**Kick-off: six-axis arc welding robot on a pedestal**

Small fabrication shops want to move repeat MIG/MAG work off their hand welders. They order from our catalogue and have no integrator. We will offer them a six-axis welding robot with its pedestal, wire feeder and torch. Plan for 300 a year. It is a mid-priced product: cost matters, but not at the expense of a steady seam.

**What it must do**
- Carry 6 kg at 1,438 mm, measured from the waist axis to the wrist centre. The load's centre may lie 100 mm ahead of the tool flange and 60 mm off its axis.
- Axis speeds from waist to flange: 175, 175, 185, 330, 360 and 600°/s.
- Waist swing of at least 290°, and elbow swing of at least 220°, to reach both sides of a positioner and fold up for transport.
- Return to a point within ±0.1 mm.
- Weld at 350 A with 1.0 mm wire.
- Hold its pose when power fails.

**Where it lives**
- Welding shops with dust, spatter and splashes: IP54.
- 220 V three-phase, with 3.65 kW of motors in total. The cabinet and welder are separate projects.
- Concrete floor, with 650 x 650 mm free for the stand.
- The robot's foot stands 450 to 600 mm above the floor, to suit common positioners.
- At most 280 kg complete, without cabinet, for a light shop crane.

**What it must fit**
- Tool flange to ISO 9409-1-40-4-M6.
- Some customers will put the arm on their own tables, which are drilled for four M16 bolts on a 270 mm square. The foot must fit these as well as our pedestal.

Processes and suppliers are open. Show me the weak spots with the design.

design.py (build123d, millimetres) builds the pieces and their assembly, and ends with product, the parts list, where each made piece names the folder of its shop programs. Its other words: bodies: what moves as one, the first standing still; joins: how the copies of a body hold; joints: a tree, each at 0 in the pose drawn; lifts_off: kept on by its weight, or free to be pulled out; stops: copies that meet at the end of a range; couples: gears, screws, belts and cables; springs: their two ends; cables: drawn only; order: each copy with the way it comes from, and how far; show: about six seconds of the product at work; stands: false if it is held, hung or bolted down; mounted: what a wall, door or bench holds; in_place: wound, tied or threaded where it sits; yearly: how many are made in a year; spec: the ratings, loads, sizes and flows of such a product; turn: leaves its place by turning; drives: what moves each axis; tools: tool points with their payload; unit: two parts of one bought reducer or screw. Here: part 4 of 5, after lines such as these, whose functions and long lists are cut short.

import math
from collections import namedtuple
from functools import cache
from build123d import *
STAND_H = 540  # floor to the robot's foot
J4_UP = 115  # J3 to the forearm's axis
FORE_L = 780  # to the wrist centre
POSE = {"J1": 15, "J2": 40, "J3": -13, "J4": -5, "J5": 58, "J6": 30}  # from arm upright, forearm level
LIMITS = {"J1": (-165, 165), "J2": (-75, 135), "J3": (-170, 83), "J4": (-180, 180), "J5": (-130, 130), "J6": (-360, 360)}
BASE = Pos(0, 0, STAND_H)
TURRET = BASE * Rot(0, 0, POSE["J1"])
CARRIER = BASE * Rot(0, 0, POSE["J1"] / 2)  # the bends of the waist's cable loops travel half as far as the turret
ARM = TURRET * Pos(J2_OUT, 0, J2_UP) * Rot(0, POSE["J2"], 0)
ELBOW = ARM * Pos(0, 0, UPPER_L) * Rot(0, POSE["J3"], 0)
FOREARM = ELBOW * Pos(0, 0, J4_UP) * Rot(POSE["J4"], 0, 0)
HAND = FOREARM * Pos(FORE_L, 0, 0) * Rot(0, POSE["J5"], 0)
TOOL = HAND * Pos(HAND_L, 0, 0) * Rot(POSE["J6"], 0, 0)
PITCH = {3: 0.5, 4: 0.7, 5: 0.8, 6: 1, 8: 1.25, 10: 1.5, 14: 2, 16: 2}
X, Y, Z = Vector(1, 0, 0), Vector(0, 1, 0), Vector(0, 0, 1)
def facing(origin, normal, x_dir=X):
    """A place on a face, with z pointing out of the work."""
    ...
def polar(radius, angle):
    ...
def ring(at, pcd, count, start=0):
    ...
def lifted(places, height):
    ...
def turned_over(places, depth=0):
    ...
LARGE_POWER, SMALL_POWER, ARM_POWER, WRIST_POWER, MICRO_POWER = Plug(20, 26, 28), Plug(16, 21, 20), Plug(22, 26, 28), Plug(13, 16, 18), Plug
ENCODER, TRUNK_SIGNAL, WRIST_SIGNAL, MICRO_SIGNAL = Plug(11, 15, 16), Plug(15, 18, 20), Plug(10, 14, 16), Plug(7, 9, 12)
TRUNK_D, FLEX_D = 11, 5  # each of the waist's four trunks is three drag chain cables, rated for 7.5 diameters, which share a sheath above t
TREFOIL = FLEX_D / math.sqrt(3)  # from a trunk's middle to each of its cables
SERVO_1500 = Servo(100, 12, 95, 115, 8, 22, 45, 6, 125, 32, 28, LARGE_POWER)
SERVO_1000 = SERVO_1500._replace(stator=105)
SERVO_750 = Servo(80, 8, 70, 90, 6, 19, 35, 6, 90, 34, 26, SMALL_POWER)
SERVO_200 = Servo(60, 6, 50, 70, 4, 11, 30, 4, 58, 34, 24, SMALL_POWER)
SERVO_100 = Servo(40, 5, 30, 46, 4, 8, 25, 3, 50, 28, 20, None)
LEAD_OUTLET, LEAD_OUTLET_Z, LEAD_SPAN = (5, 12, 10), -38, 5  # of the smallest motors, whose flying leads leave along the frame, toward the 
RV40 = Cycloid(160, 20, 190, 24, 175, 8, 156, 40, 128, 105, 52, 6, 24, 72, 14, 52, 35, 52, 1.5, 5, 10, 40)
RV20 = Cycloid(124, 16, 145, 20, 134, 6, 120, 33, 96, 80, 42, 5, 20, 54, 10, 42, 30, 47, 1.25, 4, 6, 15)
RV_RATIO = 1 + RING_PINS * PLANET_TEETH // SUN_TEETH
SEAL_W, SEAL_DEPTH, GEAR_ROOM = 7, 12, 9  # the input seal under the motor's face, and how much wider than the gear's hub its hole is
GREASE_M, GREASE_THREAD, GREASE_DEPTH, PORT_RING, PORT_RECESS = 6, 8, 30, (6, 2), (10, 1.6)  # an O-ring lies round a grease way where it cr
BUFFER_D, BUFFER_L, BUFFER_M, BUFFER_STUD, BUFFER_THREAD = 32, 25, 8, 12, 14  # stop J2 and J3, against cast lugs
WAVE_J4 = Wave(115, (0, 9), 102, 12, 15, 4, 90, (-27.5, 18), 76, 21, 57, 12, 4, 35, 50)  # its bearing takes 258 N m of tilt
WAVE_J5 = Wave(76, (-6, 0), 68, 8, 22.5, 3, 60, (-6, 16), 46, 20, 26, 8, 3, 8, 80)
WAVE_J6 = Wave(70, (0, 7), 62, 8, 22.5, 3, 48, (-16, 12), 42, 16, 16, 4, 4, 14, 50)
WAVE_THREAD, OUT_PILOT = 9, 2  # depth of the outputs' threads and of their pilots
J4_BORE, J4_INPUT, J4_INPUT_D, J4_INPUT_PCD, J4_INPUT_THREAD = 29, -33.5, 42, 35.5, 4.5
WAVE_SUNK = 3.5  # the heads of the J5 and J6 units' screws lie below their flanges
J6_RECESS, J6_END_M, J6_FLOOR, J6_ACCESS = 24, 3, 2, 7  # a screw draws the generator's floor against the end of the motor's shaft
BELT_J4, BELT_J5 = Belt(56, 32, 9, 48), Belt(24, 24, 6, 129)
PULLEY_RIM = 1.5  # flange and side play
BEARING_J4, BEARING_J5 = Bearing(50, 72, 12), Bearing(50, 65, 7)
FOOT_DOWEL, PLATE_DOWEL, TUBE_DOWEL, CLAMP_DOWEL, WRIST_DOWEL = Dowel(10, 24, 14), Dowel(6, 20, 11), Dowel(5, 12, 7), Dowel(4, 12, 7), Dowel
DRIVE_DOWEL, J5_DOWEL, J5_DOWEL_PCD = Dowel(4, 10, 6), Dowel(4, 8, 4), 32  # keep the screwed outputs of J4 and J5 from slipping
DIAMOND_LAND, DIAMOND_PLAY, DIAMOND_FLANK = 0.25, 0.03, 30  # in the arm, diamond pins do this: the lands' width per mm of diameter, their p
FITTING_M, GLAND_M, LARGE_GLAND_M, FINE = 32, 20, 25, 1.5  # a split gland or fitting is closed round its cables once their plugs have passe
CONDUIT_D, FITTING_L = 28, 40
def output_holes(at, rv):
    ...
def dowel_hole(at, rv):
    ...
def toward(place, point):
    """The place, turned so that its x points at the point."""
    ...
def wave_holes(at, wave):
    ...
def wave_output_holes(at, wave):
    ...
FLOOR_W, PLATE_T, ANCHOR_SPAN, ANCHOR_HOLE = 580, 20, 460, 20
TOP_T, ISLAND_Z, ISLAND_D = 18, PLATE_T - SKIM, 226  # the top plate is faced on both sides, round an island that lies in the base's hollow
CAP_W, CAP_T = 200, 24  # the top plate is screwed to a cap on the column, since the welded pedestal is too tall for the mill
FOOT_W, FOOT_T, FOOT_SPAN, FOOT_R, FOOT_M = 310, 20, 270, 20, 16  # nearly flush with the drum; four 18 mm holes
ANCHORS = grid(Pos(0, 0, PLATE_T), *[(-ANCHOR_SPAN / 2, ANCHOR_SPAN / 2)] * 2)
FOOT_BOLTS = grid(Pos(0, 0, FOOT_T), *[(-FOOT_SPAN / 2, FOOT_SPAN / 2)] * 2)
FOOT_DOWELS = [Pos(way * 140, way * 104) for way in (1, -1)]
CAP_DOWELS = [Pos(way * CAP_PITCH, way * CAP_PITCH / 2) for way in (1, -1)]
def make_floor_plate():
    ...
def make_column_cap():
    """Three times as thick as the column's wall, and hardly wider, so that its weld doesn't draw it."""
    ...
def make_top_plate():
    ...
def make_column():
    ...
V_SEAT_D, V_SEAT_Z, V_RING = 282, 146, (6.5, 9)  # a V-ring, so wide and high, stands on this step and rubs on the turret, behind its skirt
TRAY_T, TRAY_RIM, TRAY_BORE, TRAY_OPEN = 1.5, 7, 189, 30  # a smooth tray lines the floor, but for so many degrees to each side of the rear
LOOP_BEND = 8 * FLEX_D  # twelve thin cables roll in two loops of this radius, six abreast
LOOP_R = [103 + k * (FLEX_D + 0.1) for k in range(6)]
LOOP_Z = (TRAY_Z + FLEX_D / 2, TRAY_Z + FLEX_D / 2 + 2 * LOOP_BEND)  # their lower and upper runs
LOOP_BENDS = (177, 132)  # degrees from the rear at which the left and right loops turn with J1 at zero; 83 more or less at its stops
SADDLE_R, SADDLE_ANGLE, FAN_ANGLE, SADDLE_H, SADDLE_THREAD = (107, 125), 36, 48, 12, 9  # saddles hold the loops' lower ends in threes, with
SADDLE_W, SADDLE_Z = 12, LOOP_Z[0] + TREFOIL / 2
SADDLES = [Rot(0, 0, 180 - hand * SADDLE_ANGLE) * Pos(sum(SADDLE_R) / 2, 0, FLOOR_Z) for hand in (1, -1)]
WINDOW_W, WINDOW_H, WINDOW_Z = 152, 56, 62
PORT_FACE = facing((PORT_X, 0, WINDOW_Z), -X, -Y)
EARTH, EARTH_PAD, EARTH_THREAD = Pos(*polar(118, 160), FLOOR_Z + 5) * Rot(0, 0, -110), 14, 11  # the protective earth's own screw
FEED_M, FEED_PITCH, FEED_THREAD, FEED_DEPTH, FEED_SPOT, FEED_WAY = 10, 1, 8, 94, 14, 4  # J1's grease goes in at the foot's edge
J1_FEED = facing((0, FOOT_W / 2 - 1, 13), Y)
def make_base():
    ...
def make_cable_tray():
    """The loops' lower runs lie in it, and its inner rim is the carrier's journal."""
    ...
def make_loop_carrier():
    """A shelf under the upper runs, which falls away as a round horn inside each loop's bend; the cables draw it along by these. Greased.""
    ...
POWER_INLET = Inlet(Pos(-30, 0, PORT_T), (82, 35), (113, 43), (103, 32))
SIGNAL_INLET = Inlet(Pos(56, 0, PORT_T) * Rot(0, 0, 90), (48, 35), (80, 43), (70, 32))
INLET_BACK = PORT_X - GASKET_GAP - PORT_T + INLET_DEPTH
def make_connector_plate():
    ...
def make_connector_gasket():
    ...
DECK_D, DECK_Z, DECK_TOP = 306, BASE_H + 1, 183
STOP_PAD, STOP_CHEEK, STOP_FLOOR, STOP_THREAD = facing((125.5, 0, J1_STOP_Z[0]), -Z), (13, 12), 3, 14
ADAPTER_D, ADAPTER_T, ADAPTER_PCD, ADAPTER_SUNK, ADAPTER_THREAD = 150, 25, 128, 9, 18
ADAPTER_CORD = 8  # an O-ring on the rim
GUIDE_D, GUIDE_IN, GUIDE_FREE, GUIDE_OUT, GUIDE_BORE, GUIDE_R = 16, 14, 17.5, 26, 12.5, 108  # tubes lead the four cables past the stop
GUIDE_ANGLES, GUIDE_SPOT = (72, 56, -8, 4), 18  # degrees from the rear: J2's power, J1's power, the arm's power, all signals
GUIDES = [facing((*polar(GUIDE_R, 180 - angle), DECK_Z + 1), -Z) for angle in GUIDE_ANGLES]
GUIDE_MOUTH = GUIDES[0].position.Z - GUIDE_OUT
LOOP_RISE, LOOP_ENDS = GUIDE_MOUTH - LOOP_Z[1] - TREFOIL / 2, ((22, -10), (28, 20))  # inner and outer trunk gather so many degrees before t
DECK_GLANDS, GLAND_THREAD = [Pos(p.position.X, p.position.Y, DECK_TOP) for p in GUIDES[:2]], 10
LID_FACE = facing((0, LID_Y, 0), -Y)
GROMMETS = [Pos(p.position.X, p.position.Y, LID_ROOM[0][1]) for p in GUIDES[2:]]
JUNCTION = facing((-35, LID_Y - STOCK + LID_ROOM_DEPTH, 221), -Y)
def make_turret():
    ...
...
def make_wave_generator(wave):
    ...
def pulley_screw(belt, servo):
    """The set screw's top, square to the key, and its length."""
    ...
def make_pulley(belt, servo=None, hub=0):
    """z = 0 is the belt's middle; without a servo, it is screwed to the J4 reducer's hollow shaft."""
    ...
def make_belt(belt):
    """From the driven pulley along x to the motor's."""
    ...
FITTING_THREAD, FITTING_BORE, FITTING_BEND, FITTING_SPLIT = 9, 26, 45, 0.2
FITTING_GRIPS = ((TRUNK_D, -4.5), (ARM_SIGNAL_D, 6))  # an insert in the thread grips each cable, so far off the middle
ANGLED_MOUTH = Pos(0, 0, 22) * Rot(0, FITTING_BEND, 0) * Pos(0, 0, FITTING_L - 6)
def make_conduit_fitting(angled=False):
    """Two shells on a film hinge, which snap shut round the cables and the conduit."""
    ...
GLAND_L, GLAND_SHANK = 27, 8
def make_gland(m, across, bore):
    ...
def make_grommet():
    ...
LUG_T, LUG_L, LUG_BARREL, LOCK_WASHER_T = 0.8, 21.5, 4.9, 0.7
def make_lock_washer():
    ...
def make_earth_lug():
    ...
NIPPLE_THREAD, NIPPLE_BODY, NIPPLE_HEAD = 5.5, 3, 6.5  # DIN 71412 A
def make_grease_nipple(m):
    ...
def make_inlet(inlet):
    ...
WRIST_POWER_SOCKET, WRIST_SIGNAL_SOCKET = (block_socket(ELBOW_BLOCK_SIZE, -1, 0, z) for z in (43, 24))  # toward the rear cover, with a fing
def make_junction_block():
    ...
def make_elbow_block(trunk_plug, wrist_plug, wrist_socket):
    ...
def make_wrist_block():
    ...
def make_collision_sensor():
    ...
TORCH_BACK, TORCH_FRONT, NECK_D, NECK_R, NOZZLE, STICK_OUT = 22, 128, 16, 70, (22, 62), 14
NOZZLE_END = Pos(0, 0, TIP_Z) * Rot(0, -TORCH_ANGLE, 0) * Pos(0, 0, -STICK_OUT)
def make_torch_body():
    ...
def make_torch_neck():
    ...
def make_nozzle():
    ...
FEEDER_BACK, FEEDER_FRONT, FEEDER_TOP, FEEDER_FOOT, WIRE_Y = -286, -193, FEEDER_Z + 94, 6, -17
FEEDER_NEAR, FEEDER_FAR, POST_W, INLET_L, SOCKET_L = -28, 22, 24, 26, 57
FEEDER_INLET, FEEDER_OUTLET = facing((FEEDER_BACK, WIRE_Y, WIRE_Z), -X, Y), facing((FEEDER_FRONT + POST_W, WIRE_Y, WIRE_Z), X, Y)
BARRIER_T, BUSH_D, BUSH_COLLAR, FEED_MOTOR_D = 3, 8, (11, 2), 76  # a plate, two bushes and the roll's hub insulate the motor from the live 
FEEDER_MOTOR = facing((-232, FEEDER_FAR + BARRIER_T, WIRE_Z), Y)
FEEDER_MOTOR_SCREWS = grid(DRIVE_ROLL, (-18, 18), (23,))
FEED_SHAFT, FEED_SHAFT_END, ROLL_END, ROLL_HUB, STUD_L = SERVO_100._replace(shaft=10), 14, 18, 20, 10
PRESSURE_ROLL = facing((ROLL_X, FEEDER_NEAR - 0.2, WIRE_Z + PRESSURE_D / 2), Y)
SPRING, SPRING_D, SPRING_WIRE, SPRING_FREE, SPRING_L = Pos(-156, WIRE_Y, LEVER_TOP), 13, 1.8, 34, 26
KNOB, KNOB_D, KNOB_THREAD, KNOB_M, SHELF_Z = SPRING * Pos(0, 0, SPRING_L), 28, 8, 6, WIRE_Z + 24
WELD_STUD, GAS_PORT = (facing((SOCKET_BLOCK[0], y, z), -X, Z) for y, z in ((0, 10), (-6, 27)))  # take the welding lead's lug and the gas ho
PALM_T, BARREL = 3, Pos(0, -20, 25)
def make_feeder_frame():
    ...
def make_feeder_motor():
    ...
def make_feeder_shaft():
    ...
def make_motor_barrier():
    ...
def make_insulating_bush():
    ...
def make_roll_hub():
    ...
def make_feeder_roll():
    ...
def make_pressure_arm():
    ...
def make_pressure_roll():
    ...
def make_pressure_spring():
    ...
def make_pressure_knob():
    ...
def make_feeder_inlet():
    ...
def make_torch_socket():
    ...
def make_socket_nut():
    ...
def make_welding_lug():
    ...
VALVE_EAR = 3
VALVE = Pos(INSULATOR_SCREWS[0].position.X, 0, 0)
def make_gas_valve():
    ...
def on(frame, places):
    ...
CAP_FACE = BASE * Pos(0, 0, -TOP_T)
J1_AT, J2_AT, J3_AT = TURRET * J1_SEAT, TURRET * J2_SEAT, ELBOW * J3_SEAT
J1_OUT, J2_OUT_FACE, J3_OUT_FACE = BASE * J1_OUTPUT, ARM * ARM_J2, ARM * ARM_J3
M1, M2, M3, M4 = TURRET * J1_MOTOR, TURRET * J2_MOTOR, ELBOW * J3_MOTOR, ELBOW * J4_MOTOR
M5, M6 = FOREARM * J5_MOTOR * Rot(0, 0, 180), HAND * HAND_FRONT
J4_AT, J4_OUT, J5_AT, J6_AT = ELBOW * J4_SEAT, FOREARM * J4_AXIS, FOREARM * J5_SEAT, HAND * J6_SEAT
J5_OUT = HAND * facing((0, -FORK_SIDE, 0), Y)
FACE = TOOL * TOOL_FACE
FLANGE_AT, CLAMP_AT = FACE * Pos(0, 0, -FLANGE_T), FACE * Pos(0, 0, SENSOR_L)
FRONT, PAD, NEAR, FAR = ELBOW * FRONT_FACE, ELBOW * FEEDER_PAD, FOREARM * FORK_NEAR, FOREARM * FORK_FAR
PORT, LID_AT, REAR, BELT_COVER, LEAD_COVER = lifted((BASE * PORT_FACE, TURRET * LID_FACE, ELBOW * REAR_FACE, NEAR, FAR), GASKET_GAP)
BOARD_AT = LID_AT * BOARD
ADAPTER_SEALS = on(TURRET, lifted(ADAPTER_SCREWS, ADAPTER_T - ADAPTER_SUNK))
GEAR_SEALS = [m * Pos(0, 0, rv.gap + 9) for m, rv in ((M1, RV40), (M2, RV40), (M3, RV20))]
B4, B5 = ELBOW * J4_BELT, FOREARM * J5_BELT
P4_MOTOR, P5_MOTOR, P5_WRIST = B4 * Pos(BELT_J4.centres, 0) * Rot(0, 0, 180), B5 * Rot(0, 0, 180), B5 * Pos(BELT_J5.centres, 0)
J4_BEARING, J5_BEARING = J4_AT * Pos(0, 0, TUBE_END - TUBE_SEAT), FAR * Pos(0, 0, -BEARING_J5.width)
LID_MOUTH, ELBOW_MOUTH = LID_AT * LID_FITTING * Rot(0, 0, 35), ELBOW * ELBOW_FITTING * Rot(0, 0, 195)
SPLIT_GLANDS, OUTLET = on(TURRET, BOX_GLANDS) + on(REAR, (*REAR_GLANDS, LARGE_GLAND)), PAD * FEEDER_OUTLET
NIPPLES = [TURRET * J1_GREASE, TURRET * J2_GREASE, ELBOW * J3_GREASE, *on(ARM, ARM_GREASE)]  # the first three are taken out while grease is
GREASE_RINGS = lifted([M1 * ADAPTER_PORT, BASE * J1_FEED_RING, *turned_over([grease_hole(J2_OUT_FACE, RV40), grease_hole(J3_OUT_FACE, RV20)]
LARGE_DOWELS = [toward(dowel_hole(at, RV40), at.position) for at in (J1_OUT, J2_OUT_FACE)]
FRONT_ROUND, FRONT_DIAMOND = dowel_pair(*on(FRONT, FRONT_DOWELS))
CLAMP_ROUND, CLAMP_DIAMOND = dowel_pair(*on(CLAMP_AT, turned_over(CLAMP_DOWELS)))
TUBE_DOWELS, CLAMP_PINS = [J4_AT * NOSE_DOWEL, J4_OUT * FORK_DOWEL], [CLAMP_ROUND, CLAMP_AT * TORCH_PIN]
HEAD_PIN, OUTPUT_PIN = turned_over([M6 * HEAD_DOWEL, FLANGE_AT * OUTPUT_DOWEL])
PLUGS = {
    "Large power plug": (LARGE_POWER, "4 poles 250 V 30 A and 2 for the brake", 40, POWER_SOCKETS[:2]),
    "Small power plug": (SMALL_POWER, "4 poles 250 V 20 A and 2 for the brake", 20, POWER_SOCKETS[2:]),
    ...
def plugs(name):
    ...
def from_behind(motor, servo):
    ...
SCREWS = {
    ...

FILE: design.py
    "J4 motor screw": (4, 12, "elbow", from_behind(M4, SERVO_200)),
    "J4 plate screw": (5, 16, "elbow", turned_over(on(ELBOW * J4_PLATE, SPACERS))),
    "Guard screw": (4, 10, "elbow", on(FRONT, lifted(GUARD_SCREWS, GUARD_EAR_T))),
    "J4 pulley screw": (3, 14, "J4 input", on(J4_AT, lifted(J4_INPUT_SCREWS, BELT_J4.width + 2 * PULLEY_RIM - OUT_PILOT))),
    "Nose screw": (WAVE_J4.m, 35, "elbow", wave_holes(J4_AT * Pos(0, 0, NOSE_SEAT), WAVE_J4)),
    "Bracket screw": (8, 20, "elbow", on(ELBOW, lifted(BRACKET_SCREWS, BRACKET_T))),
    "Valve screw": (6, 25, "elbow", turned_over(on(PAD, INSULATOR_SCREWS[:2]), VALVE_EAR)),
    "Insulator screw": (6, 20, "elbow", turned_over(on(PAD, INSULATOR_SCREWS[2:]))),
    "Feeder screw": (6, 20, "elbow", on(PAD, lifted(FEEDER_SCREWS, FEEDER_FOOT))),
    "Feed motor screw": (5, 45, "elbow", on(PAD, lifted(FEEDER_MOTOR_SCREWS, BUSH_COLLAR[1]))),
    "Welding lug screw": (8, 16, "elbow", [OUTLET * WELD_STUD * Pos(0, 0, PALM_T)]),
    "Roll screw": (5, 12, "feed roll", [PAD * DRIVE_ROLL * Pos(0, 0, ROLL_END)]),
    "J4 output screw": (WAVE_J4.out_m, 16, "forearm", wave_output_holes(J4_OUT * Pos(0, 0, SHAFT_WEB), WAVE_J4)),
    "Tube screw": (5, 25, "elbow", ring(J4_AT * Pos(0, 0, TUBE_START + TUBE_FLANGE_T), TUBE_PCD, TUBE_COUNT)),
    "J4 flange screw": (5, 25, "forearm", on(J4_OUT, lifted(SHAFT_SCREWS, TUBE_FLANGE_T))),
    "Fork screw": (5, 25, "forearm", ring(FOREARM * FORK_REAR * Pos(0, 0, TUBE_FLANGE_T), TUBE_PCD, TUBE_COUNT)),
    "Sleeve screw": (4, 10, "forearm", on(FOREARM * SLEEVE_AT, SLEEVE_HOLES)),
    "J5 case screw": (3, 12, "forearm", lifted(wave_holes(NEAR, WAVE_J5), -WAVE_J5.flange_z[0] - WAVE_SUNK)),
    "J5 motor screw": (4, 10, "forearm", from_behind(M5, SERVO_100)),
    "J5 plate screw": (4, 12, "forearm", [FOREARM * J5_MOTOR * Pos(*p, J5_PLATE_T) for p in J5_SLOTS]),
    "Belt cover screw": (4, 16, "forearm", on(BELT_COVER, lifted(COVER_SCREWS, COVER_SEAT))),
    "Lead cover screw": (4, 16, "forearm", on(LEAD_COVER, lifted(COVER_SCREWS, COVER_SEAT))),
    "Wrist block screw": (3, 12, "forearm", on(FOREARM * WRIST_BLOCK, lifted(WRIST_BLOCK_SCREWS, WRIST_BLOCK_SEAT))),
    "J5 output screw": (3, 14, "hand", wave_output_holes(J5_OUT * Pos(0, 0, WAVE_J5.out + HAND_WEB + HAND_DISC_T), WAVE_J5)),
    "Pivot screw": (3, 20, "hand", ring(HAND * HAND_FAR * Pos(0, 0, PIVOT_SEAT), PIVOT_PCD, 4, 45)),
    "J6 motor screw": (4, 12, "hand", from_behind(M6, SERVO_100)),
    "J6 end screw": (J6_END_M, 10, "J6 rotor", [J6_AT * Pos(0, 0, J6_SHAFT_END + J6_FLOOR)]),
    "J6 case screw": (3, 40, "hand", lifted(wave_holes(J6_AT, WAVE_J6), WAVE_J6.flange_z[1] - WAVE_SUNK)),
    "Flange screw": (4, 16, "tool", wave_output_holes(FLANGE_AT * Pos(0, 0, FLANGE_SEAT), WAVE_J6)),
    "Sensor screw": (6, 20, "tool", ring(FACE * Pos(0, 0, SENSOR_FOOT), FLANGE_PCD, 4, 45)),
    "Clamp screw": (5, 25, "tool", on(CLAMP_AT, CLAMP_SCREWS)),
    "Pinch screw": (5, 25, "tool", [CLAMP_AT * PINCH]),
}
PAINTED = ("J2 case screw", "J3 case screw", "J2 carrier screw", "J3 carrier screw")  # sprayed with the arm


def screws(name):
    m, length, _, places = SCREWS[name]
    return [place * make_screw(m, length) for place in places]


if __name__ == "__main__":
    washer, nut, anchor, saddle, buffer = make_washer(), make_nut(), make_anchor(), make_saddle(), make_buffer()
    gland, split_gland, guide, grommet = make_gland(GLAND_M, 25, TRUNK_D + 0.4), make_gland(GLAND_M, 25, 6.4), make_j1_guide_tube(), make_grommet()
    nipple, spacer, cover, bush = make_grease_nipple(GREASE_M), make_spacer(), make_wrist_cover(), make_insulating_bush()
    large_seal, large_ring = make_lip_seal(RV40.hub, RV40.seal, SEAL_W), spigot_ring(RV40.spigot)
    small_set_screw, wrist_gasket = make_set_screw(3, 5), make_wrist_gasket()
    port_ring, adapter_seal, gear_seal = make_o_ring(*PORT_RING), make_bonded_seal(8), make_bonded_seal(RV40.end_m)
    assembly = Compound(children=[
        Pos() * make_floor_plate(),  # Floor plate-1
        Pos(0, 0, PLATE_T) * make_column(),  # Column-1
        CAP_FACE * Pos(0, 0, -CAP_T) * make_column_cap(),  # Column cap-1
        *dowels(FOOT_DOWEL, on(CAP_FACE, CAP_DOWELS)),  # Cap dowel
        CAP_FACE * make_top_plate(),  # Top plate-1
        *dowels(FOOT_DOWEL, on(BASE, FOOT_DOWELS)),  # Foot dowel
        *[p * anchor for p in ANCHORS],  # Anchor
        BASE * make_base(),  # Base-1
        *[p * washer for p in on(BASE, FOOT_BOLTS)],  # Foot washer
        *[p * nut for p in turned_over(on(BASE, FOOT_BOLTS), FOOT_T + TOP_T)],  # Foot nut
        BASE * EARTH * make_earth_lug(),  # Earth lug-1
        BASE * EARTH * Pos(0, 0, LUG_T) * make_lock_washer(),  # Toothed lock washer-1
        BASE * PORT_FACE * make_connector_gasket(),  # Connector gasket-1
        PORT * make_connector_plate(),  # Connector plate-1
        PORT * POWER_INLET.at * make_inlet(POWER_INLET),  # Power inlet-1
        PORT * SIGNAL_INLET.at * make_inlet(SIGNAL_INLET),  # Signal inlet-1
        BASE * make_cable_tray(),  # Cable tray-1
        CARRIER * make_loop_carrier(),  # Loop carrier-1
        *[p * saddle for p in on(BASE, lifted(SADDLES, TRAY_T))],  # Cable saddle
        BASE * Pos(0, 0, V_SEAT_Z) * make_v_ring(),  # V-ring-1
        BASE * J1_FEED * make_grease_nipple(FEED_M),  # J1 feed nipple-1
        TURRET * STOP_PAD * make_stop_pad(),  # Stop pad-1
        TURRET * STOP_PAD * Pos(0, 0, STOP_FLOOR) * make_washer(5.3, 10, 1),  # Stop pad washer-1
        TURRET * make_turret(),  # Turret-1
        M1 * make_j1_adapter(),  # J1 adapter-1
        M1 * Pos(0, 0, ADAPTER_CORD) * spigot_ring(ADAPTER_D),  # Adapter O-ring-1
        *[p * port_ring for p in GREASE_RINGS],  # Grease way O-ring
        *[p * adapter_seal for p in ADAPTER_SEALS],  # Adapter screw seal
        *[p * guide for p in on(TURRET, GUIDES)],  # J1 guide tube
        *[p * grommet for p in on(TURRET, GROMMETS)],  # Trunk grommet
        *[p * make_rv_case(RV40) for p in (J1_AT, J2_AT)],  # Large reducer case
        *[p * make_rv_carrier(RV40) for p in lifted((J1_OUT, J2_OUT_FACE), -RV40.out)],  # Large reducer carrier
        *[p * make_input_gear(RV40, SERVO_1000) for p in (M1, M2)],  # Large input gear
        *[p * gear_seal for p in GEAR_SEALS[:2]],  # Large gear screw seal
        *[p * large_ring for p in lifted((J1_AT, J2_AT), -RV40.spigot_l / 2)],  # Large O-ring
        *[p * large_seal for p in lifted((M1, M2), SEAL_DEPTH - SEAL_W)],  # Large input seal
        *dowels(LARGE_DOWEL, LARGE_DOWELS, diamond=True),  # Large dowel
        M1 * make_stator(SERVO_1000),  # J1 stator-1
        M1 * make_rotor(SERVO_1000, RV40.end_m),  # J1 rotor-1
        M1 * make_brake(SERVO_1000),  # J1 brake-1
        M1 * make_encoder(SERVO_1000),  # J1 encoder-1
        M2 * make_stator(SERVO_1500),  # J2 stator-1
        M2 * make_rotor(SERVO_1500, RV40.end_m),  # J2 rotor-1
        M2 * make_brake(SERVO_1500),  # J2 brake-1
        M2 * make_encoder(SERVO_1500),  # J2 encoder-1
        TURRET * JUNCTION * make_junction_block(),  # Junction block-1
        TURRET * LID_FACE * make_lid_gasket(),  # Lid gasket-1
        LID_AT * make_junction_lid(),  # Junction lid-1
        BOARD_AT * make_battery_board(),  # Battery board-1
        LID_MOUTH * make_conduit_fitting(),  # Straight conduit fitting-1
        *[p * gland for p in on(TURRET, DECK_GLANDS)],  # Gland
        *[p * split_gland for p in SPLIT_GLANDS[:-1]],  # Split gland
        SPLIT_GLANDS[-1] * make_gland(LARGE_GLAND_M, 30, 9.4),  # Large split gland-1
        *plugs("Large power plug"),  # Large power plug
        *plugs("Small power plug"),  # Small power plug
        *plugs("Encoder plug"),  # Encoder plug
        *plugs("Arm power plug"),  # Arm power plug
        *plugs("Trunk signal plug"),  # Trunk signal plug
        *plugs("Wrist power plug"),  # Wrist power plug
        *plugs("Wrist signal plug"),  # Wrist signal plug
        *plugs("Micro power plug"),  # Micro power plug
        *plugs("Micro encoder plug"),  # Micro encoder plug
        *plugs("Feeder plug"),  # Feeder plug
        *[p * nipple for p in NIPPLES],  # Grease nipple
        ARM * make_upper_arm(),  # Upper arm-1
        *[p * buffer for p in on(ARM, BUFFERS)],  # Buffer
        J2_OUT_FACE * Pos(0, 0, ARM_J2_WEB) * make_j2_pressure_disc(),  # J2 pressure disc-1
        J3_OUT_FACE * Pos(0, 0, ARM_J3_WEB) * make_j3_pressure_disc(),  # J3 pressure disc-1
        ELBOW * make_elbow_housing(),  # Elbow housing-1
        J3_AT * make_rv_case(RV20),  # J3 reducer case-1
        J3_OUT_FACE * Pos(0, 0, -RV20.out) * make_rv_carrier(RV20),  # J3 reducer carrier-1
        M3 * make_input_gear(RV20, SERVO_750),  # J3 input gear-1
        GEAR_SEALS[2] * make_bonded_seal(RV20.end_m),  # J3 gear screw seal-1
        J3_AT * Pos(0, 0, -RV20.spigot_l / 2) * spigot_ring(RV20.spigot),  # J3 O-ring-1
        M3 * Pos(0, 0, SEAL_DEPTH - SEAL_W) * make_lip_seal(RV20.hub, RV20.seal, SEAL_W),  # J3 input seal-1
        dowel_hole(J3_OUT_FACE, RV20) * Pos(0, 0, -DOWEL_L / 2) * make_dowel(RV20.dowel, DOWEL_L),  # J3 dowel-1
        M3 * make_stator(SERVO_750),  # J3 stator-1
        M3 * make_rotor(SERVO_750, RV20.end_m),  # J3 rotor-1
        M3 * make_brake(SERVO_750),  # J3 brake-1
        M3 * make_encoder(SERVO_750),  # J3 encoder-1
        ELBOW_MOUTH * make_conduit_fitting(True),  # Angled conduit fitting-1
        ELBOW * POWER_BLOCK * make_elbow_block(ARM_POWER, WRIST_POWER, WRIST_POWER_SOCKET),  # Elbow power block-1
        ELBOW * SIGNAL_BLOCK * make_elbow_block(TRUNK_SIGNAL, WRIST_SIGNAL, WRIST_SIGNAL_SOCKET),  # Elbow signal block-1
        *dowels(PLATE_DOWEL, [FRONT_ROUND]),  # Front plate dowel
        *dowels(PLATE_DOWEL, [FRONT_DIAMOND], diamond=True),  # Front plate diamond pin
        ELBOW * REAR_FACE * make_rear_gasket(),  # Rear gasket-1
        REAR * make_rear_cover(),  # Rear cover-1
        FRONT * make_front_plate(),  # Front plate-1
        *[p * spacer for p in on(FRONT, SPACERS)],  # Spacer
        ELBOW * J4_PLATE * Pos(BELT_J4.centres, 0) * make_j4_motor_plate(),  # J4 motor plate-1
        M4 * make_stator(SERVO_200),  # J4 stator-1
        M4 * make_rotor(SERVO_200),  # J4 rotor-1
        M4 * make_brake(SERVO_200),  # J4 brake-1
        M4 * make_encoder(SERVO_200),  # J4 encoder-1

        P4_MOTOR * make_pulley(BELT_J4, SERVO_200),  # J4 motor pulley-1
        P4_MOTOR * pulley_screw(BELT_J4, SERVO_200)[0] * make_set_screw(4, 8),  # J4 set screw-1
        B4 * make_pulley(BELT_J4),  # J4 input pulley-1
        B4 * make_belt(BELT_J4),  # J4 belt-1
        FRONT * make_j4_belt_guard(),  # J4 belt guard-1
        J4_AT * make_wave_case(WAVE_J4),  # J4 reducer case-1
        J4_AT * make_wave_generator(WAVE_J4),  # J4 wave generator-1
        J4_OUT * make_wave_output(WAVE_J4),  # J4 flexspline-1
        J4_AT * make_nose(),  # Nose-1
        J4_OUT * make_j4_shaft(),  # J4 shaft-1
        J4_OUT * make_j4_guide_tube(),  # J4 guide tube-1
        J4_AT * make_forearm_tube(),  # Forearm tube-1
        J4_BEARING * make_outer_ring(BEARING_J4),  # J4 bearing outer ring-1
        J4_BEARING * make_inner_ring(BEARING_J4),  # J4 bearing inner ring-1
        *dowels(DRIVE_DOWEL, [J4_OUT * SHAFT_DOWEL]),  # J4 dowel
        J4_OUT * make_j4_flange(),  # J4 flange-1
        *dowels(TUBE_DOWEL, TUBE_DOWELS),  # Tube dowel
        FOREARM * make_wrist_fork(),  # Wrist fork-1
        FOREARM * SLEEVE_AT * make_sleeve(),  # Sleeve-1
        FOREARM * WRIST_BLOCK * make_wrist_block(),  # Wrist terminal block-1
        *[p * wrist_gasket for p in (NEAR, FAR)],  # Wrist gasket
        *[p * cover for p in (BELT_COVER, LEAD_COVER)],  # Wrist cover
        FOREARM * J5_MOTOR * make_j5_motor_plate(),  # J5 motor plate-1
        *[p * make_stator(SERVO_100) for p in (M5, M6)],  # Wrist stator
        *[p * make_rotor(SERVO_100, J6_END_M) for p in (M5, M6)],  # Wrist rotor
        *[p * make_brake(SERVO_100) for p in (M5, M6)],  # Wrist brake
        *[p * make_encoder(SERVO_100) for p in (M5, M6)],  # Wrist encoder
        P5_MOTOR * make_pulley(BELT_J5, SERVO_100, J5_HUB_L),  # J5 motor pulley-1
        P5_WRIST * make_pulley(BELT_J5, SERVO_100),  # J5 pulley-1
        *[p * pulley_screw(BELT_J5, SERVO_100)[0] * small_set_screw for p in (P5_MOTOR, P5_WRIST)],  # J5 set screw
        B5 * make_belt(BELT_J5),  # J5 belt-1
        J5_AT * make_wave_case(WAVE_J5),  # J5 reducer case-1
        J5_AT * make_wave_generator(WAVE_J5),  # J5 wave generator-1
        J5_OUT * make_wave_output(WAVE_J5),  # J5 flexspline-1
        J5_BEARING * make_outer_ring(BEARING_J5),  # J5 bearing outer ring-1
        J5_BEARING * make_inner_ring(BEARING_J5),  # J5 bearing inner ring-1
        HAND * make_hand(),  # Hand-1
        *dowels(J5_DOWEL, on(HAND, J5_DOWELS), diamond=True),  # J5 dowel
        J5_OUT * Pos(0, 0, WAVE_J5.out + HAND_WEB) * make_j5_pressure_disc(),  # J5 pressure disc-1
        HAND * HAND_FAR * make_j5_pivot(),  # J5 pivot-1
        M6 * make_j6_housing(),  # J6 housing-1
        *dowels(WRIST_DOWEL, [HEAD_PIN]),  # Wrist dowel
        *dowels(WRIST_DOWEL, [toward(OUTPUT_PIN, FLANGE_AT.position)], diamond=True),  # J6 diamond pin
        J6_AT * make_wave_case(WAVE_J6),  # J6 reducer case-1
        J6_AT * make_wave_generator(WAVE_J6),  # J6 wave generator-1
        FLANGE_AT * Pos(0, 0, -WAVE_J6.out) * make_wave_output(WAVE_J6),  # J6 flexspline-1
        FLANGE_AT * make_tool_flange(),  # Tool flange-1
        FACE * Pos(FLANGE_PCD / 2, 0, -FLANGE_DOWEL_DEPTH) * make_dowel(FLANGE_DOWEL, 14),  # Flange dowel-1
        FACE * make_collision_sensor(),  # Collision sensor-1
        CLAMP_AT * make_torch_clamp(),  # Torch clamp-1
        *dowels(CLAMP_DOWEL, CLAMP_PINS),  # Clamp dowel
        *dowels(CLAMP_DOWEL, [CLAMP_DIAMOND], diamond=True),  # Clamp diamond pin
        FACE * make_torch_body(),  # Torch body-1
        FACE * make_torch_neck(),  # Torch neck-1
        FACE * NOZZLE_END * make_nozzle(),  # Torch nozzle-1
        PAD * make_feeder_bracket(),  # Feeder bracket-1
        PAD * make_insulator(),  # Insulator-1
        PAD * VALVE * make_gas_valve(),  # Gas valve-1
        PAD * make_feeder_frame(),  # Feeder frame-1
        PAD * FEEDER_MOTOR * make_feeder_motor(),  # Feeder motor-1
        PAD * DRIVE_ROLL * make_feeder_shaft(),  # Feeder shaft-1
        PAD * FEEDER_MOTOR * make_motor_barrier(),  # Motor barrier-1
        *[p * bush for p in on(PAD, FEEDER_MOTOR_SCREWS)],  # Insulating bush
        PAD * DRIVE_ROLL * make_roll_hub(),  # Roll hub-1
        PAD * DRIVE_ROLL * make_feeder_roll(),  # Feeder roll-1
        PAD * make_pressure_arm(),  # Pressure arm-1
        PAD * PRESSURE_ROLL * make_pressure_roll(),  # Pressure roll-1
        PAD * SPRING * make_pressure_spring(),  # Pressure spring-1
        PAD * KNOB * make_pressure_knob(),  # Pressure knob-1
        PAD * FEEDER_INLET * make_feeder_inlet(),  # Wire inlet-1
        OUTLET * make_torch_socket(),  # Torch socket-1
        OUTLET * make_socket_nut(),  # Socket nut-1
        OUTLET * WELD_STUD * make_welding_lug(),  # Welding lug-1
        *screws("Top plate screw"),  # Top plate screw
        *screws("Foot bolt"),  # Foot bolt
        *screws("Connector plate screw"),  # Connector plate screw
        *screws("Saddle screw"),  # Saddle screw
        *screws("Earth screw"),  # Earth screw
        *screws("Inlet screw"),  # Inlet screw
        *screws("J1 carrier screw"),  # J1 carrier screw
        *screws("J1 case screw"),  # J1 case screw
        *screws("Stop pad screw"),  # Stop pad screw
        *screws("Adapter screw"),  # Adapter screw
        *screws("J1 motor screw"),  # J1 motor screw
        *screws("J1 gear screw"),  # J1 gear screw
        *screws("J2 case screw"),  # J2 case screw
        *screws("J2 motor screw"),  # J2 motor screw
        *screws("J2 gear screw"),  # J2 gear screw
        *screws("Junction screw"),  # Junction screw
        *screws("Board screw"),  # Board screw
        *screws("Lid screw"),  # Lid screw
        *screws("J2 carrier screw"),  # J2 carrier screw
        *screws("J3 carrier screw"),  # J3 carrier screw
        *screws("J3 case screw"),  # J3 case screw
        *screws("J3 motor screw"),  # J3 motor screw
        *screws("J3 gear screw"),  # J3 gear screw
        *screws("Block screw"),  # Block screw
        *screws("Front plate screw"),  # Front plate screw
        *screws("Rear cover screw"),  # Rear cover screw
        *screws("J4 motor screw"),  # J4 motor screw
        *screws("J4 plate screw"),  # J4 plate screw
        *screws("Guard screw"),  # Guard screw
        *screws("J4 pulley screw"),  # J4 pulley screw
        *screws("Nose screw"),  # Nose screw
        *screws("Bracket screw"),  # Bracket screw
        *screws("Valve screw"),  # Valve screw
        *screws("Insulator screw"),  # Insulator screw
        *screws("Feeder screw"),  # Feeder screw
        *screws("Feed motor screw"),  # Feed motor screw
        *screws("Welding lug screw"),  # Welding lug screw
        *screws("Roll screw"),  # Roll screw
        *screws("J4 output screw"),  # J4 output screw
        *screws("Tube screw"),  # Tube screw
        *screws("J4 flange screw"),  # J4 flange screw
        *screws("Fork screw"),  # Fork screw
        *screws("Sleeve screw"),  # Sleeve screw
        *screws("J5 case screw"),  # J5 case screw
        *screws("J5 motor screw"),  # J5 motor screw
        *screws("J5 plate screw"),  # J5 plate screw
        *screws("Belt cover screw"),  # Belt cover screw
        *screws("Lead cover screw"),  # Lead cover screw
        *screws("Wrist block screw"),  # Wrist block screw
        *screws("J5 output screw"),  # J5 output screw
        *screws("Pivot screw"),  # Pivot screw
        *screws("J6 motor screw"),  # J6 motor screw
        *screws("J6 end screw"),  # J6 end screw
        *screws("J6 case screw"),  # J6 case screw
        *screws("Flange screw"),  # Flange screw
        *screws("Sensor screw"),  # Sensor screw
        *screws("Clamp screw"),  # Clamp screw
        *screws("Pinch screw"),  # Pinch screw
    ])


# ---------------------------------------------------------------- the product
def copies(name, count=None):
    return [f"{name}-{k + 1}" for k in range(count or len(SCREWS[name][3]))]


def one(*names):
    return [name if name.rpartition("-")[2].isdigit() else f"{name}-1" for name in names]


def xyz(vector):
    return [round(v, 4) for v in vector]


def out(place):
    return xyz(place.z_axis.direction)


def back(place):
    return xyz(-place.z_axis.direction)


def threads(places, m, depth, male=False, pitch=None):
    return [{"male": male, "d": m, "pitch": pitch or PITCH[m], "from": xyz(p.position), "to": xyz((p * Pos(0, 0, -depth)).position)} for p in places]


def made(folder, material, finish):
    return {"folder": folder, "material": material, "finish": finish}


def bought(name, material, finish, grams, **more):
    return {"bought": name, "material": material, "finish": finish, "grams": grams, **more}


def diamond_pin(dowel, grams):
    return bought(f"diamond locating pin {dowel.d} x {dowel.length}, hardened, n6 shank {dowel.pressed} long, head {dowel.d - DIAMOND_PLAY:g}", "steel", "ground steel", grams)


def servo_pieces(prefix, servo, name, grams, end_m=0):
    end = {"threads": threads([Pos(0, 0, servo.shaft_l)], end_m, 16)} if end_m else {}
    name = f"AC servo motor {name}, 220 V, with thermal protector, 24 V brake and 17-bit absolute encoder"
    return {
        f"{prefix} stator": bought(name, "steel", "black paint", round(0.58 * grams)),
        f"{prefix} rotor": bought(name, "steel", "bright steel", round(0.22 * grams), **end),
        f"{prefix} brake": bought(name, "steel", "dark grey paint", round(0.16 * grams)),
        f"{prefix} encoder": bought(name, "aluminium", "black plastic", round(0.04 * grams)),
    }


def cycloid_pieces(prefix, rv, name, grams):
    name = f"two-stage cycloidal reducer {name}, {RV_RATIO} to 1, with angular contact bearings and output seal"
    return {
        f"{prefix} reducer case": bought(name, "alloy steel", ORANGE, grams[0]),
        f"{prefix} reducer carrier": bought(name, "alloy steel", "grey steel", grams[1], threads=threads(output_holes(Pos(0, 0, rv.out), rv), rv.out_m, 24)),
        f"{prefix} input gear": bought(name, "alloy steel", "bright steel", grams[2]),
    }


def wave_pieces(prefix, wave, name, grams, finish="grey steel"):
    name = f"strain wave reducer, {name}, {wave.ratio} to 1, greased and sealed, with crossed roller bearing"
    collar = {"threads": threads(J4_INPUT_SCREWS, 3, J4_INPUT_THREAD)} if wave is WAVE_J4 else {}
    return {
        f"{prefix} reducer case": bought(name, "alloy steel", finish, grams[0]),
        f"{prefix} flexspline": bought(name, "alloy steel", "bright steel", grams[1], threads=threads(wave_threads(wave), wave.out_m, WAVE_THREAD)),
        f"{prefix} wave generator": bought(name, "alloy steel", "bright steel", grams[2], **collar),
    }


def servo_copies(prefix, k=1):
    return [f"{prefix} {part}-{k}" for part in ("stator", "rotor", "brake", "encoder")]


def fixed(prefix, k=1):
    return [name for name in servo_copies(prefix, k) if "rotor" not in name]


def hinge(name, carrier, moves, at, axis=None):
    limits = {"range": [limit - POSE[name] for limit in LIMITS[name]]} if name in LIMITS else {}
    return {"name": name, "type": "hinge", "on": carrier, "moves": moves, "at": xyz(at.position), "axis": xyz((axis or at.z_axis).direction), **limits}


def put(names, way=None, travel=0):
    return {"put": one(*names), **({"from": way, "travel": travel} if way else {})}


def join_on(name, way, travel):
    return {"put": [f"@{name}"], "from": way, "travel": travel}


def drive_in(name):
    return put(copies(name), out(SCREWS[name][3][0]), SCREWS[name][1] + 5)


def drive_in_beside(name, middle):
    """Screws under an overhang come in from the side, then along their axes."""
    _, length, _, places = SCREWS[name]
    sideways = [(p.position - middle.position - p.z_axis.direction * (p.position - middle.position).dot(p.z_axis.direction)) for p in places]
    return [{"put": [copy], "path": [xyz(p.z_axis.direction * (length + 2)), xyz(way)]} for copy, p, way in zip(copies(name), places, sideways)]


def fit_each(name, places, numbers, travel):
    return [put([f"{name}-{k}"], out(places[k - 1]), travel) for k in numbers]


def plug_in(name, *numbers, travel=15):
    return fit_each(name, [place for _, place, _ in PLUGS[name][3]], numbers, travel)


def reducer_group(name, case, carrier, o_ring, dowel, at):
    return {"group": name, "steps": [put([case, carrier]), {"put": one(o_ring), "in_place": "opened"}, put([dowel], out(at), 20)]}


def motor_group(joint, gear, seal, at):
    return {"group": f"{joint} motor", "steps": [put(servo_copies(joint)), put([gear], out(at), 60), put([seal], out(at), 5), drive_in(f"{joint} gear screw")]}


def headed(stations):
    """Stations are (body, point, direction); where the direction is None, the cable heads from the point before to the next."""
    points = [s[1] for s in stations]
    return [(s[0], s[1], (s[2] or (points[min(k + 1, len(points) - 1)] - points[max(k - 1, 0)])).normalized()) for k, s in enumerate(stations)]


def cable(d, finish, *stations):
    return {"d": d, "finish": finish, "through": [[body, xyz(point), xyz(way)] for body, point, way in headed(stations)]}


def beside(stations, offset):
    """The same way, a little to one side, and without twist."""
    stations = headed(stations)
    shifted, before = [], stations[0][2]
    for body, point, way in stations:
        offset, before = offset - (way + before) * offset.dot(way) / (1 + way.dot(before)), way
        shifted.append((body, point + offset, way))
    return shifted


FRAMES = {"base": BASE, "loop carrier": CARRIER, "turret": TURRET, "upper arm": ARM, "elbow": ELBOW, "forearm": FOREARM, "hand": HAND, "tool": TOOL}


def via(body, point, way=None):
    place = FRAMES[body] * Pos(*point)
    return body, place.position, way and (place * Pos(*way)).position - place.position


def along(body, place, z, sense=1):
    return body, (place * Pos(0, 0, z)).position, place.z_axis.direction * sense


def plugged(name, k=1):
    plug, _, _, sockets = PLUGS[name]
    return along(*sockets[k - 1][:2], plug.length, -1)


def backward(stations):
    return [(body, point, way and -way) for body, point, way in reversed(stations)]


def ahead(body, place):
    return body, (FRAMES[body] * place).position, (FRAMES[body] * place).x_axis.direction


def in_well(radius, angle, hand, z):
    """On a circle in the cable well, at an angle from the rear, on the left or right; x leads away from the rear."""
    return Rot(0, 0, 180 - hand * angle) * Pos(radius, 0, z) * Rot(0, 0, -90 * hand)


def in_trefoil(j):
    """From a trunk's middle to its cable j, of -1, 0 and 1."""
    return Pos(0, *polar(TREFOIL, 90 - 120 * j))


def under_saddle(k):
    return in_well(SADDLE_R[k % 2], SADDLE_ANGLE, (1, -1)[k // 2], SADDLE_Z)


def waist_loop(k, j):
    """Cable j of trunk k: from its saddle along the tray, round the carrier's horn, back over its shelf, and up to the guide tube."""
    hand, outer, bend = (1, -1)[k // 2], k % 2, LOOP_BENDS[k // 2]
    track, top, (gather, slant) = LOOP_R[3 * outer + 1 + j], hand * GUIDE_ANGLES[k], LOOP_ENDS[outer]

    def run(body, start, z):
        return [ahead(b, in_well(track, start + n * (bend - start) / 3, hand, z)) for n, b in enumerate((body, body, "loop carrier"))]

    def turn(angle):
        drop, lead = polar(LOOP_BEND, angle)
        return ahead("loop carrier", in_well(track, bend + math.degrees(lead / track), hand, LOOP_Z[0] + LOOP_BEND - drop) * Rot(0, -angle, 0))

    saddle = ahead("base", under_saddle(k) * in_trefoil(hand * j))
    centre = in_well(GUIDE_R, top, hand, GUIDE_MOUTH) * Rot(0, 0, hand * slant) * Pos(LOOP_RISE, 0, 0)
    rise = [ahead("turret", centre * Rot(0, angle, 0) * Pos(0, 0, -LOOP_RISE) * in_trefoil(hand * j)) for angle in (90, 60, 30, 0)]
    return [saddle, *run("base", FAN_ANGLE, LOOP_Z[0]), *map(turn, range(0, 181, 20)), *backward(rise + run("turret", top + gather, LOOP_Z[1]))]


def trunk(k, finish, lead_in, *onward):
    """Three unbroken cables from an inlet to one plug, and the sheath that they share from the guide tube on."""
    lead_in = backward([*lead_in, *[ahead("base", under_saddle(k) * Pos(x, 0)) for x in (-SADDLE_W / 2, 0)]])
    sheath = [*[via("turret", (GUIDES[k].position.X, GUIDES[k].position.Y, z), Z) for z in (GUIDE_MOUTH, DECK_TOP + (GLAND_L, 18)[k // 2])], *onward]
    loops = [waist_loop(k, j) for j in (-1, 0, 1)]
    ways = [[*backward(beside(lead_in, loop[0][1] - lead_in[0][1])), *loop[1:-1], *beside(sheath, loop[-1][1] - sheath[0][1])] for loop in loops]
    return [*[cable(FLEX_D, finish, *way) for way in ways], cable(TRUNK_D, finish, *sheath)]


def from_inlet(y, *points):
    return [via("base", (INLET_BACK, y, WINDOW_Z), X), *[via("base", p) for p in points]]


def through_gland(body, k):
    return [along(body, SPLIT_GLANDS[k], z) for z in (-GLAND_SHANK, GLAND_L)]


def on_turret(*points):
    return [via("turret", p) for p in points]


def on_elbow(*points):
    return [via("elbow", p) for p in points]


def on_forearm(*points):
    return [via("forearm", p) for p in points]


def up_the_arm(grip):
    """Through the conduit and the grips in its two fittings."""
    way = [*[along("turret", LID_MOUTH, z) for z in (-FITTING_THREAD, 0)], *CONDUIT, *[along("elbow", ELBOW_MOUTH, z, -1) for z in (0, -FITTING_THREAD)]]
    return backward(beside(backward(way), ELBOW_MOUTH.y_axis.direction * FITTING_GRIPS[grip][1]))


def to_wrist(name, z, end, in_elbow, in_fork):
    """From its block in the elbow through the hollow J4 drive to the wrist's block; J4 twists it over this whole length."""
    through = [via("elbow", (J4_X + J4_GUIDE[0][1], 0, J4_UP + z), X), *[via("forearm", (x, 0, z), X) for x in (J4_X + J4_GUIDE[-1][2], SLEEVE_X)]]
    block = via("forearm", (FORE_L + WRIST_BLOCK_X - WRIST_BLOCK_SIZE[0] / 2, FORK_SIDE + WRIST_BLOCK_SIZE[2] / 2, end), X)
    return [*backward([plugged(name)]), *on_elbow(*in_elbow), *through, *on_forearm(*in_fork), block]


def round_the_pivot(body, radius, angle, y):
    x, z = polar(radius, angle)
    return via(body, (x + FORE_L * (body == "forearm"), y, z), (z, 0, -x))


def from_motor(body, motor, k):
    return along(body, motor * lead_outlet(SERVO_100) * Pos(0, k * LEAD_SPAN / 2), 0)


def to_hand(name, k, radius, *dive):
    """A slack turn round the pivot takes up J5."""
    turn = [round_the_pivot(body, radius, angle, FORK_SIDE + y) for body, angle, y in (("forearm", 110, 9), ("hand", 70, 10))]
    return [*backward([plugged(name, 2)]), *turn, *[via("hand", p) for p in dive], *backward([from_motor("hand", M6, k)])]


def to_j5(name, k, *between):
    return [from_motor("forearm", M5, k), *on_forearm(*between), plugged(name)]


def to_welder(y):
    """The welding lead, and the gas hose and the feeder's cable beside it, hang behind the arm and run back to the floor."""
    arm = [via("elbow", (x, y + across, z)) for x, across, z in ((-156, -60, -16), (-200, -10, -115), (-207, 65, -245))]
    waist = [via("turret", (x, y + across, z)) for x, across, z in ((108, 126, 650), (-10, 230, 620))]
    floor = [via("base", (x, y + across, z)) for x, across, z in ((-230, 300, 585), (-380, 360, 490), (-460, 400, 260), (-480, 420, -140), (-495, 440, -430))]
    return [*arm, *waist, *floor, via("base", (-600, y + 470, 6 - STAND_H), -X)]


CONDUIT = [along("turret", LID_MOUTH, FITTING_L), via("turret", (88, -168, 300)), via("upper arm", (48, -203, -20)), via("upper arm", (5, -179, 92), (-0.2, 0.2, 1)), via("upper arm", (0, -172, 190), Z), via("upper arm", (0, -172, 340), Z),
           via("upper arm", (-4, -184, 430)), via("upper arm", (-16, -200, 510)), via("elbow", (12, -189, 62)), along("elbow", ELBOW_MOUTH * ANGLED_MOUTH, 0, -1)]
TORCH_CABLE = [along("elbow", OUTLET, SOCKET_L), via("elbow", (10, 20, 272)), via("elbow", (110, 85, 236)), via("elbow", (190, 112, 152)), via("elbow", (262, 108, 56)), via("elbow", (360, 100, -16)),
               via("forearm", (475, 108, -138)), via("forearm", (580, 112, -84)), via("forearm", (660, 118, -22)), via("forearm", (750, 112, 2)), via("hand", (55, 82, 22)), along("tool", FACE * Pos(TORCH_OUT, 0), TORCH_BACK)]
ORANGE, RED, STEEL = "#d9501e paint", "#b5342a paint", "mild steel S235"
FEEDER = "wire feed gear motor 24 V 80 W with encoder and insulating flange, 200 rpm"
TORCH = "robot MIG torch, air cooled, 350 A, 35 degree neck, with locating collar"
STAND = "wire feed roll stand for wire of 0.8 to 1.2 mm, with sprung pressure arm and 350 A torch socket"
ROLL = "V-groove feed roll 30 x 10, hardened, for 1.0 mm wire, on an insulating hub"
WIRE_LEVEL = FEEDER_PAD.position.Z + WIRE_Z
POWER, SIGNAL = "orange rubber", "green rubber"
NBR = "rubber NBR"
BODIES = {
    "base": [],
    "turret": [*one("Turret", "J1 adapter", "Adapter O-ring", "Grease way O-ring", "Stop pad", "Stop pad washer", "Junction block", "Lid gasket", "Junction lid", "Battery board", "Straight conduit fitting"),
               *[c for name in ("Large reducer case", "Large O-ring", "Large input seal", "Trunk grommet", "Gland", "Split gland", "Grease nipple") for c in copies(name, 2)],
               *fixed("J1"), *fixed("J2"), *copies("Adapter screw seal", 4), *copies("J1 guide tube", 4)],
    "upper arm": [*one("Upper arm", "J2 pressure disc", "J3 pressure disc", "Large reducer carrier-2", "Large dowel-2", "J3 reducer carrier", "J3 dowel"),
                  *copies("Buffer", 4), *copies("Grease nipple", 5)[3:], *copies("Grease way O-ring", 4)[2:]],
    "elbow": [*one("Elbow housing", "J3 reducer case", "J3 O-ring", "J3 input seal", "Grease nipple-3", "Angled conduit fitting", "Elbow power block", "Elbow signal block", "Rear gasket", "Rear cover"),
              *one("Front plate", "J4 motor plate", "J4 belt", "J4 belt guard", "J4 reducer case", "Nose", "Tube dowel", "Forearm tube", "J4 bearing outer ring", "Feeder bracket", "Insulator", "Gas valve"),
              *one("Feeder frame", "Feeder motor", "Motor barrier", "Pressure spring", "Pressure knob", "Wire inlet", "Torch socket", "Socket nut", "Welding lug"),
              *fixed("J3"), *fixed("J4"), *copies("Spacer", 4), *copies("Split gland", 4)[2:], *one("Large split gland", "Front plate dowel", "Front plate diamond pin"), *copies("Insulating bush", 2)],
    "forearm": [*one("J4 flexspline", "J4 shaft", "J4 guide tube", "Wrist fork", "Sleeve", "Wrist terminal block", "J5 motor plate", "J5 belt", "J5 reducer case", "J5 bearing outer ring"),
                *one("J4 bearing inner ring", "J4 dowel", "J4 flange", "Tube dowel-2"), *copies("Wrist gasket", 2), *copies("Wrist cover", 2), *fixed("Wrist")],
    "hand": [*one("Hand", "J5 flexspline", "J5 bearing inner ring", "J5 pivot", "J6 housing", "Wrist dowel", "J6 reducer case", "J5 pressure disc"), *copies("J5 dowel", 2), *fixed("Wrist", 2)],
    "tool": [*one("J6 flexspline", "J6 diamond pin", "Tool flange", "Flange dowel", "Collision sensor", "Torch clamp", "Torch body", "Torch neck", "Torch nozzle", "Clamp diamond pin"), *copies("Clamp dowel", 2)],
    "loop carrier": one("Loop carrier"),
    "J1 rotor": one("J1 rotor", "Large input gear-1", "Large gear screw seal-1"),
    "J2 rotor": one("J2 rotor", "Large input gear-2", "Large gear screw seal-2"),
    "J3 rotor": one("J3 rotor", "J3 input gear", "J3 gear screw seal"),
    "J4 rotor": one("J4 rotor", "J4 motor pulley", "J4 set screw"),
    "J4 input": one("J4 wave generator", "J4 input pulley"),
    "J5 rotor": one("Wrist rotor-1", "J5 motor pulley-1", "J5 set screw-1"),
    "J5 input": one("J5 wave generator", "J5 pulley-1", "J5 set screw-2"),
    "J6 rotor": one("Wrist rotor-2", "J6 wave generator"),
    "feed roll": one("Feeder shaft", "Roll hub", "Feeder roll"),
    "pressure arm": one("Pressure arm", "Pressure roll"),
}
for screw_name, (_, _, screw_body, _) in SCREWS.items():
    BODIES[screw_body] += copies(screw_name)
for plug_name, (_, _, _, plug_sockets) in PLUGS.items():
    for plug_copy, (plug_body, _, _) in zip(copies(plug_name, len(plug_sockets)), plug_sockets):
        BODIES[plug_body].append(plug_copy)

product = {
    "name": "Six-axis arc welding robot",
    "yearly": 300,
    "pieces": {  # A356 castings are heat treated to T6 before they are machined; machined faces that close a room are set with flange sealant
        "Floor plate": made("floor_plate", STEEL, "#c8703a paint"),
        "Column": made("column", STEEL, "#c8703a paint"),
        "Column cap": made("column_cap", STEEL, "#c8703a paint"),
        "Top plate": made("top_plate", STEEL, "#c8703a paint"),
        "Base": made("base", "ductile iron", ORANGE),
        "Cable tray": made("cable_tray", "PA12", "white plastic"),
        "Loop carrier": made("loop_carrier", "acetal (POM)", "white plastic"),
        "Connector plate": made("connector_plate", STEEL, ORANGE),
        "Turret": made("turret", "ductile iron", ORANGE),
        "J1 adapter": made("j1_adapter", "steel C45", "blackened steel"),
        "J1 guide tube": made("j1_guide_tube", "acetal (POM)", "white plastic"),
        "Junction lid": made("junction_lid", "aluminium A356", ORANGE),
        "Battery board": made("battery_board", "FR4", "green plastic"),
        "Stop pad": made("stop_pad", "TPU", "#d9501e plastic"),
        "Upper arm": made("upper_arm", "aluminium A356", ORANGE),
        "Elbow housing": made("elbow_housing", "aluminium A356", ORANGE),
        "Rear cover": made("rear_cover", "aluminium 5052-H32", ORANGE),
        "Front plate": made("front_plate", "aluminium 6061-T6", ORANGE),
        "J4 motor plate": made("j4_motor_plate", STEEL, "zinc steel"),
        "J4 belt guard": made("j4_belt_guard", "PA12", "white plastic"),
        "Nose": made("nose", "aluminium 6061-T6", ORANGE),
        "J4 shaft": made("j4_shaft", "aluminium 7075-T6", "aluminium"),
        "J4 flange": made("j4_flange", "aluminium 7075-T6", ORANGE),
        "J4 guide tube": made("j4_guide_tube", "acetal (POM)", "white plastic"),
        "Forearm tube": made("forearm_tube", "aluminium 6061-T6", ORANGE),
        "Wrist fork": made("wrist_fork", "aluminium A356", RED),
        "Sleeve": made("sleeve", "HDPE", "#e6e4e8 plastic"),
        "Wrist cover": made("wrist_cover", "aluminium A356", RED),
        "J5 motor plate": made("j5_motor_plate", STEEL, "zinc steel"),
        "Hand": made("hand", "aluminium A356", RED),
        "J5 pivot": made("j5_pivot", "steel C45", "blackened steel"),
        "J6 housing": made("j6_housing", "aluminium 6061-T6", RED),
        "Tool flange": made("tool_flange", "steel C45", "nickel"),
        "Torch clamp": made("torch_clamp", "aluminium 6061-T6", "aluminium"),
        "Feeder bracket": made("feeder_bracket", STEEL, "#6e6040 paint"),
        "Insulator": made("insulator", "phenolic laminate", "black plastic"),
        "J2 pressure disc": made("j2_pressure_disc", "steel C45", ORANGE),
        "J3 pressure disc": made("j3_pressure_disc", "steel C45", ORANGE),
        "J5 pressure disc": made("j5_pressure_disc", "steel C45", "blackened steel"),
        "Connector gasket": made("connector_gasket", NBR, "black rubber"),
        "Lid gasket": made("lid_gasket", NBR, "black rubber"),
        "Rear gasket": made("rear_gasket", NBR, "black rubber"),
        "Wrist gasket": made("wrist_gasket", NBR, "black rubber"),
        **servo_pieces("J1", SERVO_1000, "1 kW 3.18 N m, frame 100", 4900, RV40.end_m),
        **servo_pieces("J2", SERVO_1500, "1.5 kW 4.77 N m, frame 100", 6100, RV40.end_m),
        **servo_pieces("J3", SERVO_750, "750 W 2.39 N m, frame 80", 3100, RV20.end_m),
        **servo_pieces("J4", SERVO_200, "200 W 0.64 N m, frame 60", 1300),
        **servo_pieces("Wrist", SERVO_100, "100 W 0.32 N m, frame 40", 650, J6_END_M),
        **cycloid_pieces("Large", RV40, "size 40, 412 N m", (3900, 5400, 250)),
        **cycloid_pieces("J3", RV20, "size 20, 167 N m", (1900, 2800, 150)),
        **wave_pieces("J4", WAVE_J4, "hollow unit 25, bore 29, 39 N m", (1430, 420, 200), ORANGE),
        **wave_pieces("J5", WAVE_J5, "flat unit 17, 22 N m", (290, 170, 80)),
        **wave_pieces("J6", WAVE_J6, "high-torque unit 14, 7 N m", (250, 140, 70)),
        "J4 motor pulley": bought("timing pulley HTD 3M, 32 teeth, 9 mm belt, bore 11, keyway", "aluminium", "aluminium", 20, threads=threads([pulley_screw(BELT_J4, SERVO_200)[0]], 4, 8)),
        "J4 input pulley": bought("timing pulley HTD 3M, 56 teeth, 9 mm belt, bore 29, flange mount", "aluminium", "aluminium", 45),
        "J5 pulley": bought("timing pulley HTD 3M, 24 teeth, 6 mm belt, bore 8, keyway", "aluminium", "aluminium", 8, threads=threads([pulley_screw(BELT_J5, SERVO_100)[0]], 3, 5)),
        "J5 motor pulley": bought("timing pulley HTD 3M, 24 teeth, 6 mm belt, with hub, bore 8, keyway", "aluminium", "aluminium", 12, threads=threads([pulley_screw(BELT_J5, SERVO_100)[0]], 3, 5)),
        "J4 belt": bought("timing belt HTD 3M, 9 wide, endless, 231 long", "rubber", "black rubber", 4, flexible=True),
        "J5 belt": bought("timing belt HTD 3M, 6 wide, endless, 330 long", "rubber", "black rubber", 4, flexible=True),
        "J4 set screw": {"bought": "ISO4026 M4x8"},
        "J5 set screw": {"bought": "ISO4026 M3x5"},

        "J4 bearing outer ring": bought("deep groove ball bearing 61910-2RS, 50 x 72 x 12, sealed", "bearing steel", "ground steel", 80),
        "J4 bearing inner ring": bought("deep groove ball bearing 61910-2RS, 50 x 72 x 12, sealed", "bearing steel", "ground steel", 52),
        "J5 bearing outer ring": bought("thin section bearing 50 x 65 x 7, radial, sealed", "bearing steel", "ground steel", 31),
        "J5 bearing inner ring": bought("thin section bearing 50 x 65 x 7, radial, sealed", "bearing steel", "ground steel", 21),
        "Large input seal": bought("rotary shaft seal 35 x 52 x 7, type A, fkm", "rubber FKM", "black rubber", 18),
        "J3 input seal": bought("rotary shaft seal 30 x 47 x 7, type A, fkm", "rubber FKM", "black rubber", 16),
        "V-ring": bought("V-ring seal VL-275, nbr, for a shaft of 270 to 290 mm", "rubber NBR", "black rubber", 28),
        "Buffer": bought("polyurethane stop buffer 32 x 25, 90 Shore A, M8 stud", "TPU", "#d9501e plastic", 36, threads=threads([Pos()], BUFFER_M, BUFFER_STUD, True)),
        "Stop pad washer": {"bought": "ISO7089 M5"},
        "Large O-ring": {"bought": "ORING 156x2.5"},
        "J3 O-ring": {"bought": "ORING 120x2.5"},
        "Adapter O-ring": {"bought": "ORING 146x2.5"},
        "Grease way O-ring": {"bought": "ORING 6x2"},
        "Adapter screw seal": bought("bonded seal M8, 8.7 x 14 x 1, nitrile, 400 bar", "steel", "zinc steel", 0.6),
        "Large gear screw seal": bought("bonded seal M5, 5.7 x 9 x 1, nitrile", "steel", "zinc steel", 0.25),
        "J3 gear screw seal": bought("bonded seal M4, 4.5 x 7 x 1, nitrile", "steel", "zinc steel", 0.15),
        "Toothed lock washer": bought("toothed lock washer DIN 6797 A, M6", "spring steel", "zinc steel", 0.3),
        "Earth lug": bought("insulated earth lug, M6 eye, for 2.5 mm2", "copper", "tin", 1.3),
        "Large dowel": diamond_pin(LARGE_DOWEL, 10),
        "J3 dowel": {"bought": "ISO2338 6x20"},
        "Flange dowel": {"bought": "ISO2338 6x14"},
        **{f"{name} dowel": {"bought": f"ISO2338 {dowel.d}x{dowel.length}"} for name, dowel in (
            ("Foot", FOOT_DOWEL), ("Cap", FOOT_DOWEL), ("Front plate", PLATE_DOWEL), ("Tube", TUBE_DOWEL), ("Clamp", CLAMP_DOWEL), ("Wrist", WRIST_DOWEL), ("J4", DRIVE_DOWEL))},
        "J5 dowel": diamond_pin(J5_DOWEL, 0.64),
        "J6 diamond pin": diamond_pin(WRIST_DOWEL, 0.45),
        "Front plate diamond pin": diamond_pin(PLATE_DOWEL, 3.7),
        "Clamp diamond pin": diamond_pin(CLAMP_DOWEL, 1),
        "Foot washer": {"bought": "ISO7089 M16"},
        "Foot nut": {"bought": "ISO4032 M16"},
        "Anchor": bought("wedge anchor M16 with nut and washer", "steel", "zinc steel", 140),
        "Spacer": bought("hexagon standoff M5 x 40, male and female", "steel", "zinc steel", 16, threads=threads([Pos(0, 0, 8)], 5, 8, True) + threads([facing((0, 0, -SPACER_L), -Z)], 5, 12)),
        "Gland": bought("cable gland M20 x 1.5, cable 7 to 13 mm, nylon, IP68", "PA6", "black plastic", 10, threads=threads([Pos()], GLAND_M, GLAND_SHANK, True, FINE)),
        "Split gland": bought("split cable gland M20 x 1.5, insert for 6 mm, IP66", "PA6", "black plastic", 12, threads=threads([Pos()], GLAND_M, GLAND_SHANK, True, FINE)),
        "Large split gland": bought("split cable gland M25 x 1.5, insert for 9 mm, IP66", "PA6", "black plastic", 18, threads=threads([Pos()], LARGE_GLAND_M, GLAND_SHANK, True, FINE)),
        "Trunk grommet": bought("split grommet for an 11 mm cable, for a 16 mm bore", "rubber EPDM", "black rubber", 1.5),
        "Cable saddle": bought("twin cable saddle for two 11 mm bundles, M5", "PA6", "black plastic", 3),
        "J1 feed nipple": bought("grease nipple M10 x 1, DIN 71412 A, straight", "zinc steel", "zinc steel", 6.5, threads=threads([Pos()], FEED_M, NIPPLE_THREAD, True, FEED_PITCH)),
        "Grease nipple": bought("grease nipple M6, DIN 71412 A, straight", "zinc steel", "zinc steel", 3.1, threads=threads([Pos()], GREASE_M, NIPPLE_THREAD, True)),
        "Straight conduit fitting": bought("split conduit fitting M32 x 1.5 for 28 mm two-part conduit, straight, swivelling, with strain relief insert and face seal", "PA6", "black plastic", 28, threads=threads([Pos()], FITTING_M, FITTING_THREAD, True, FINE)),
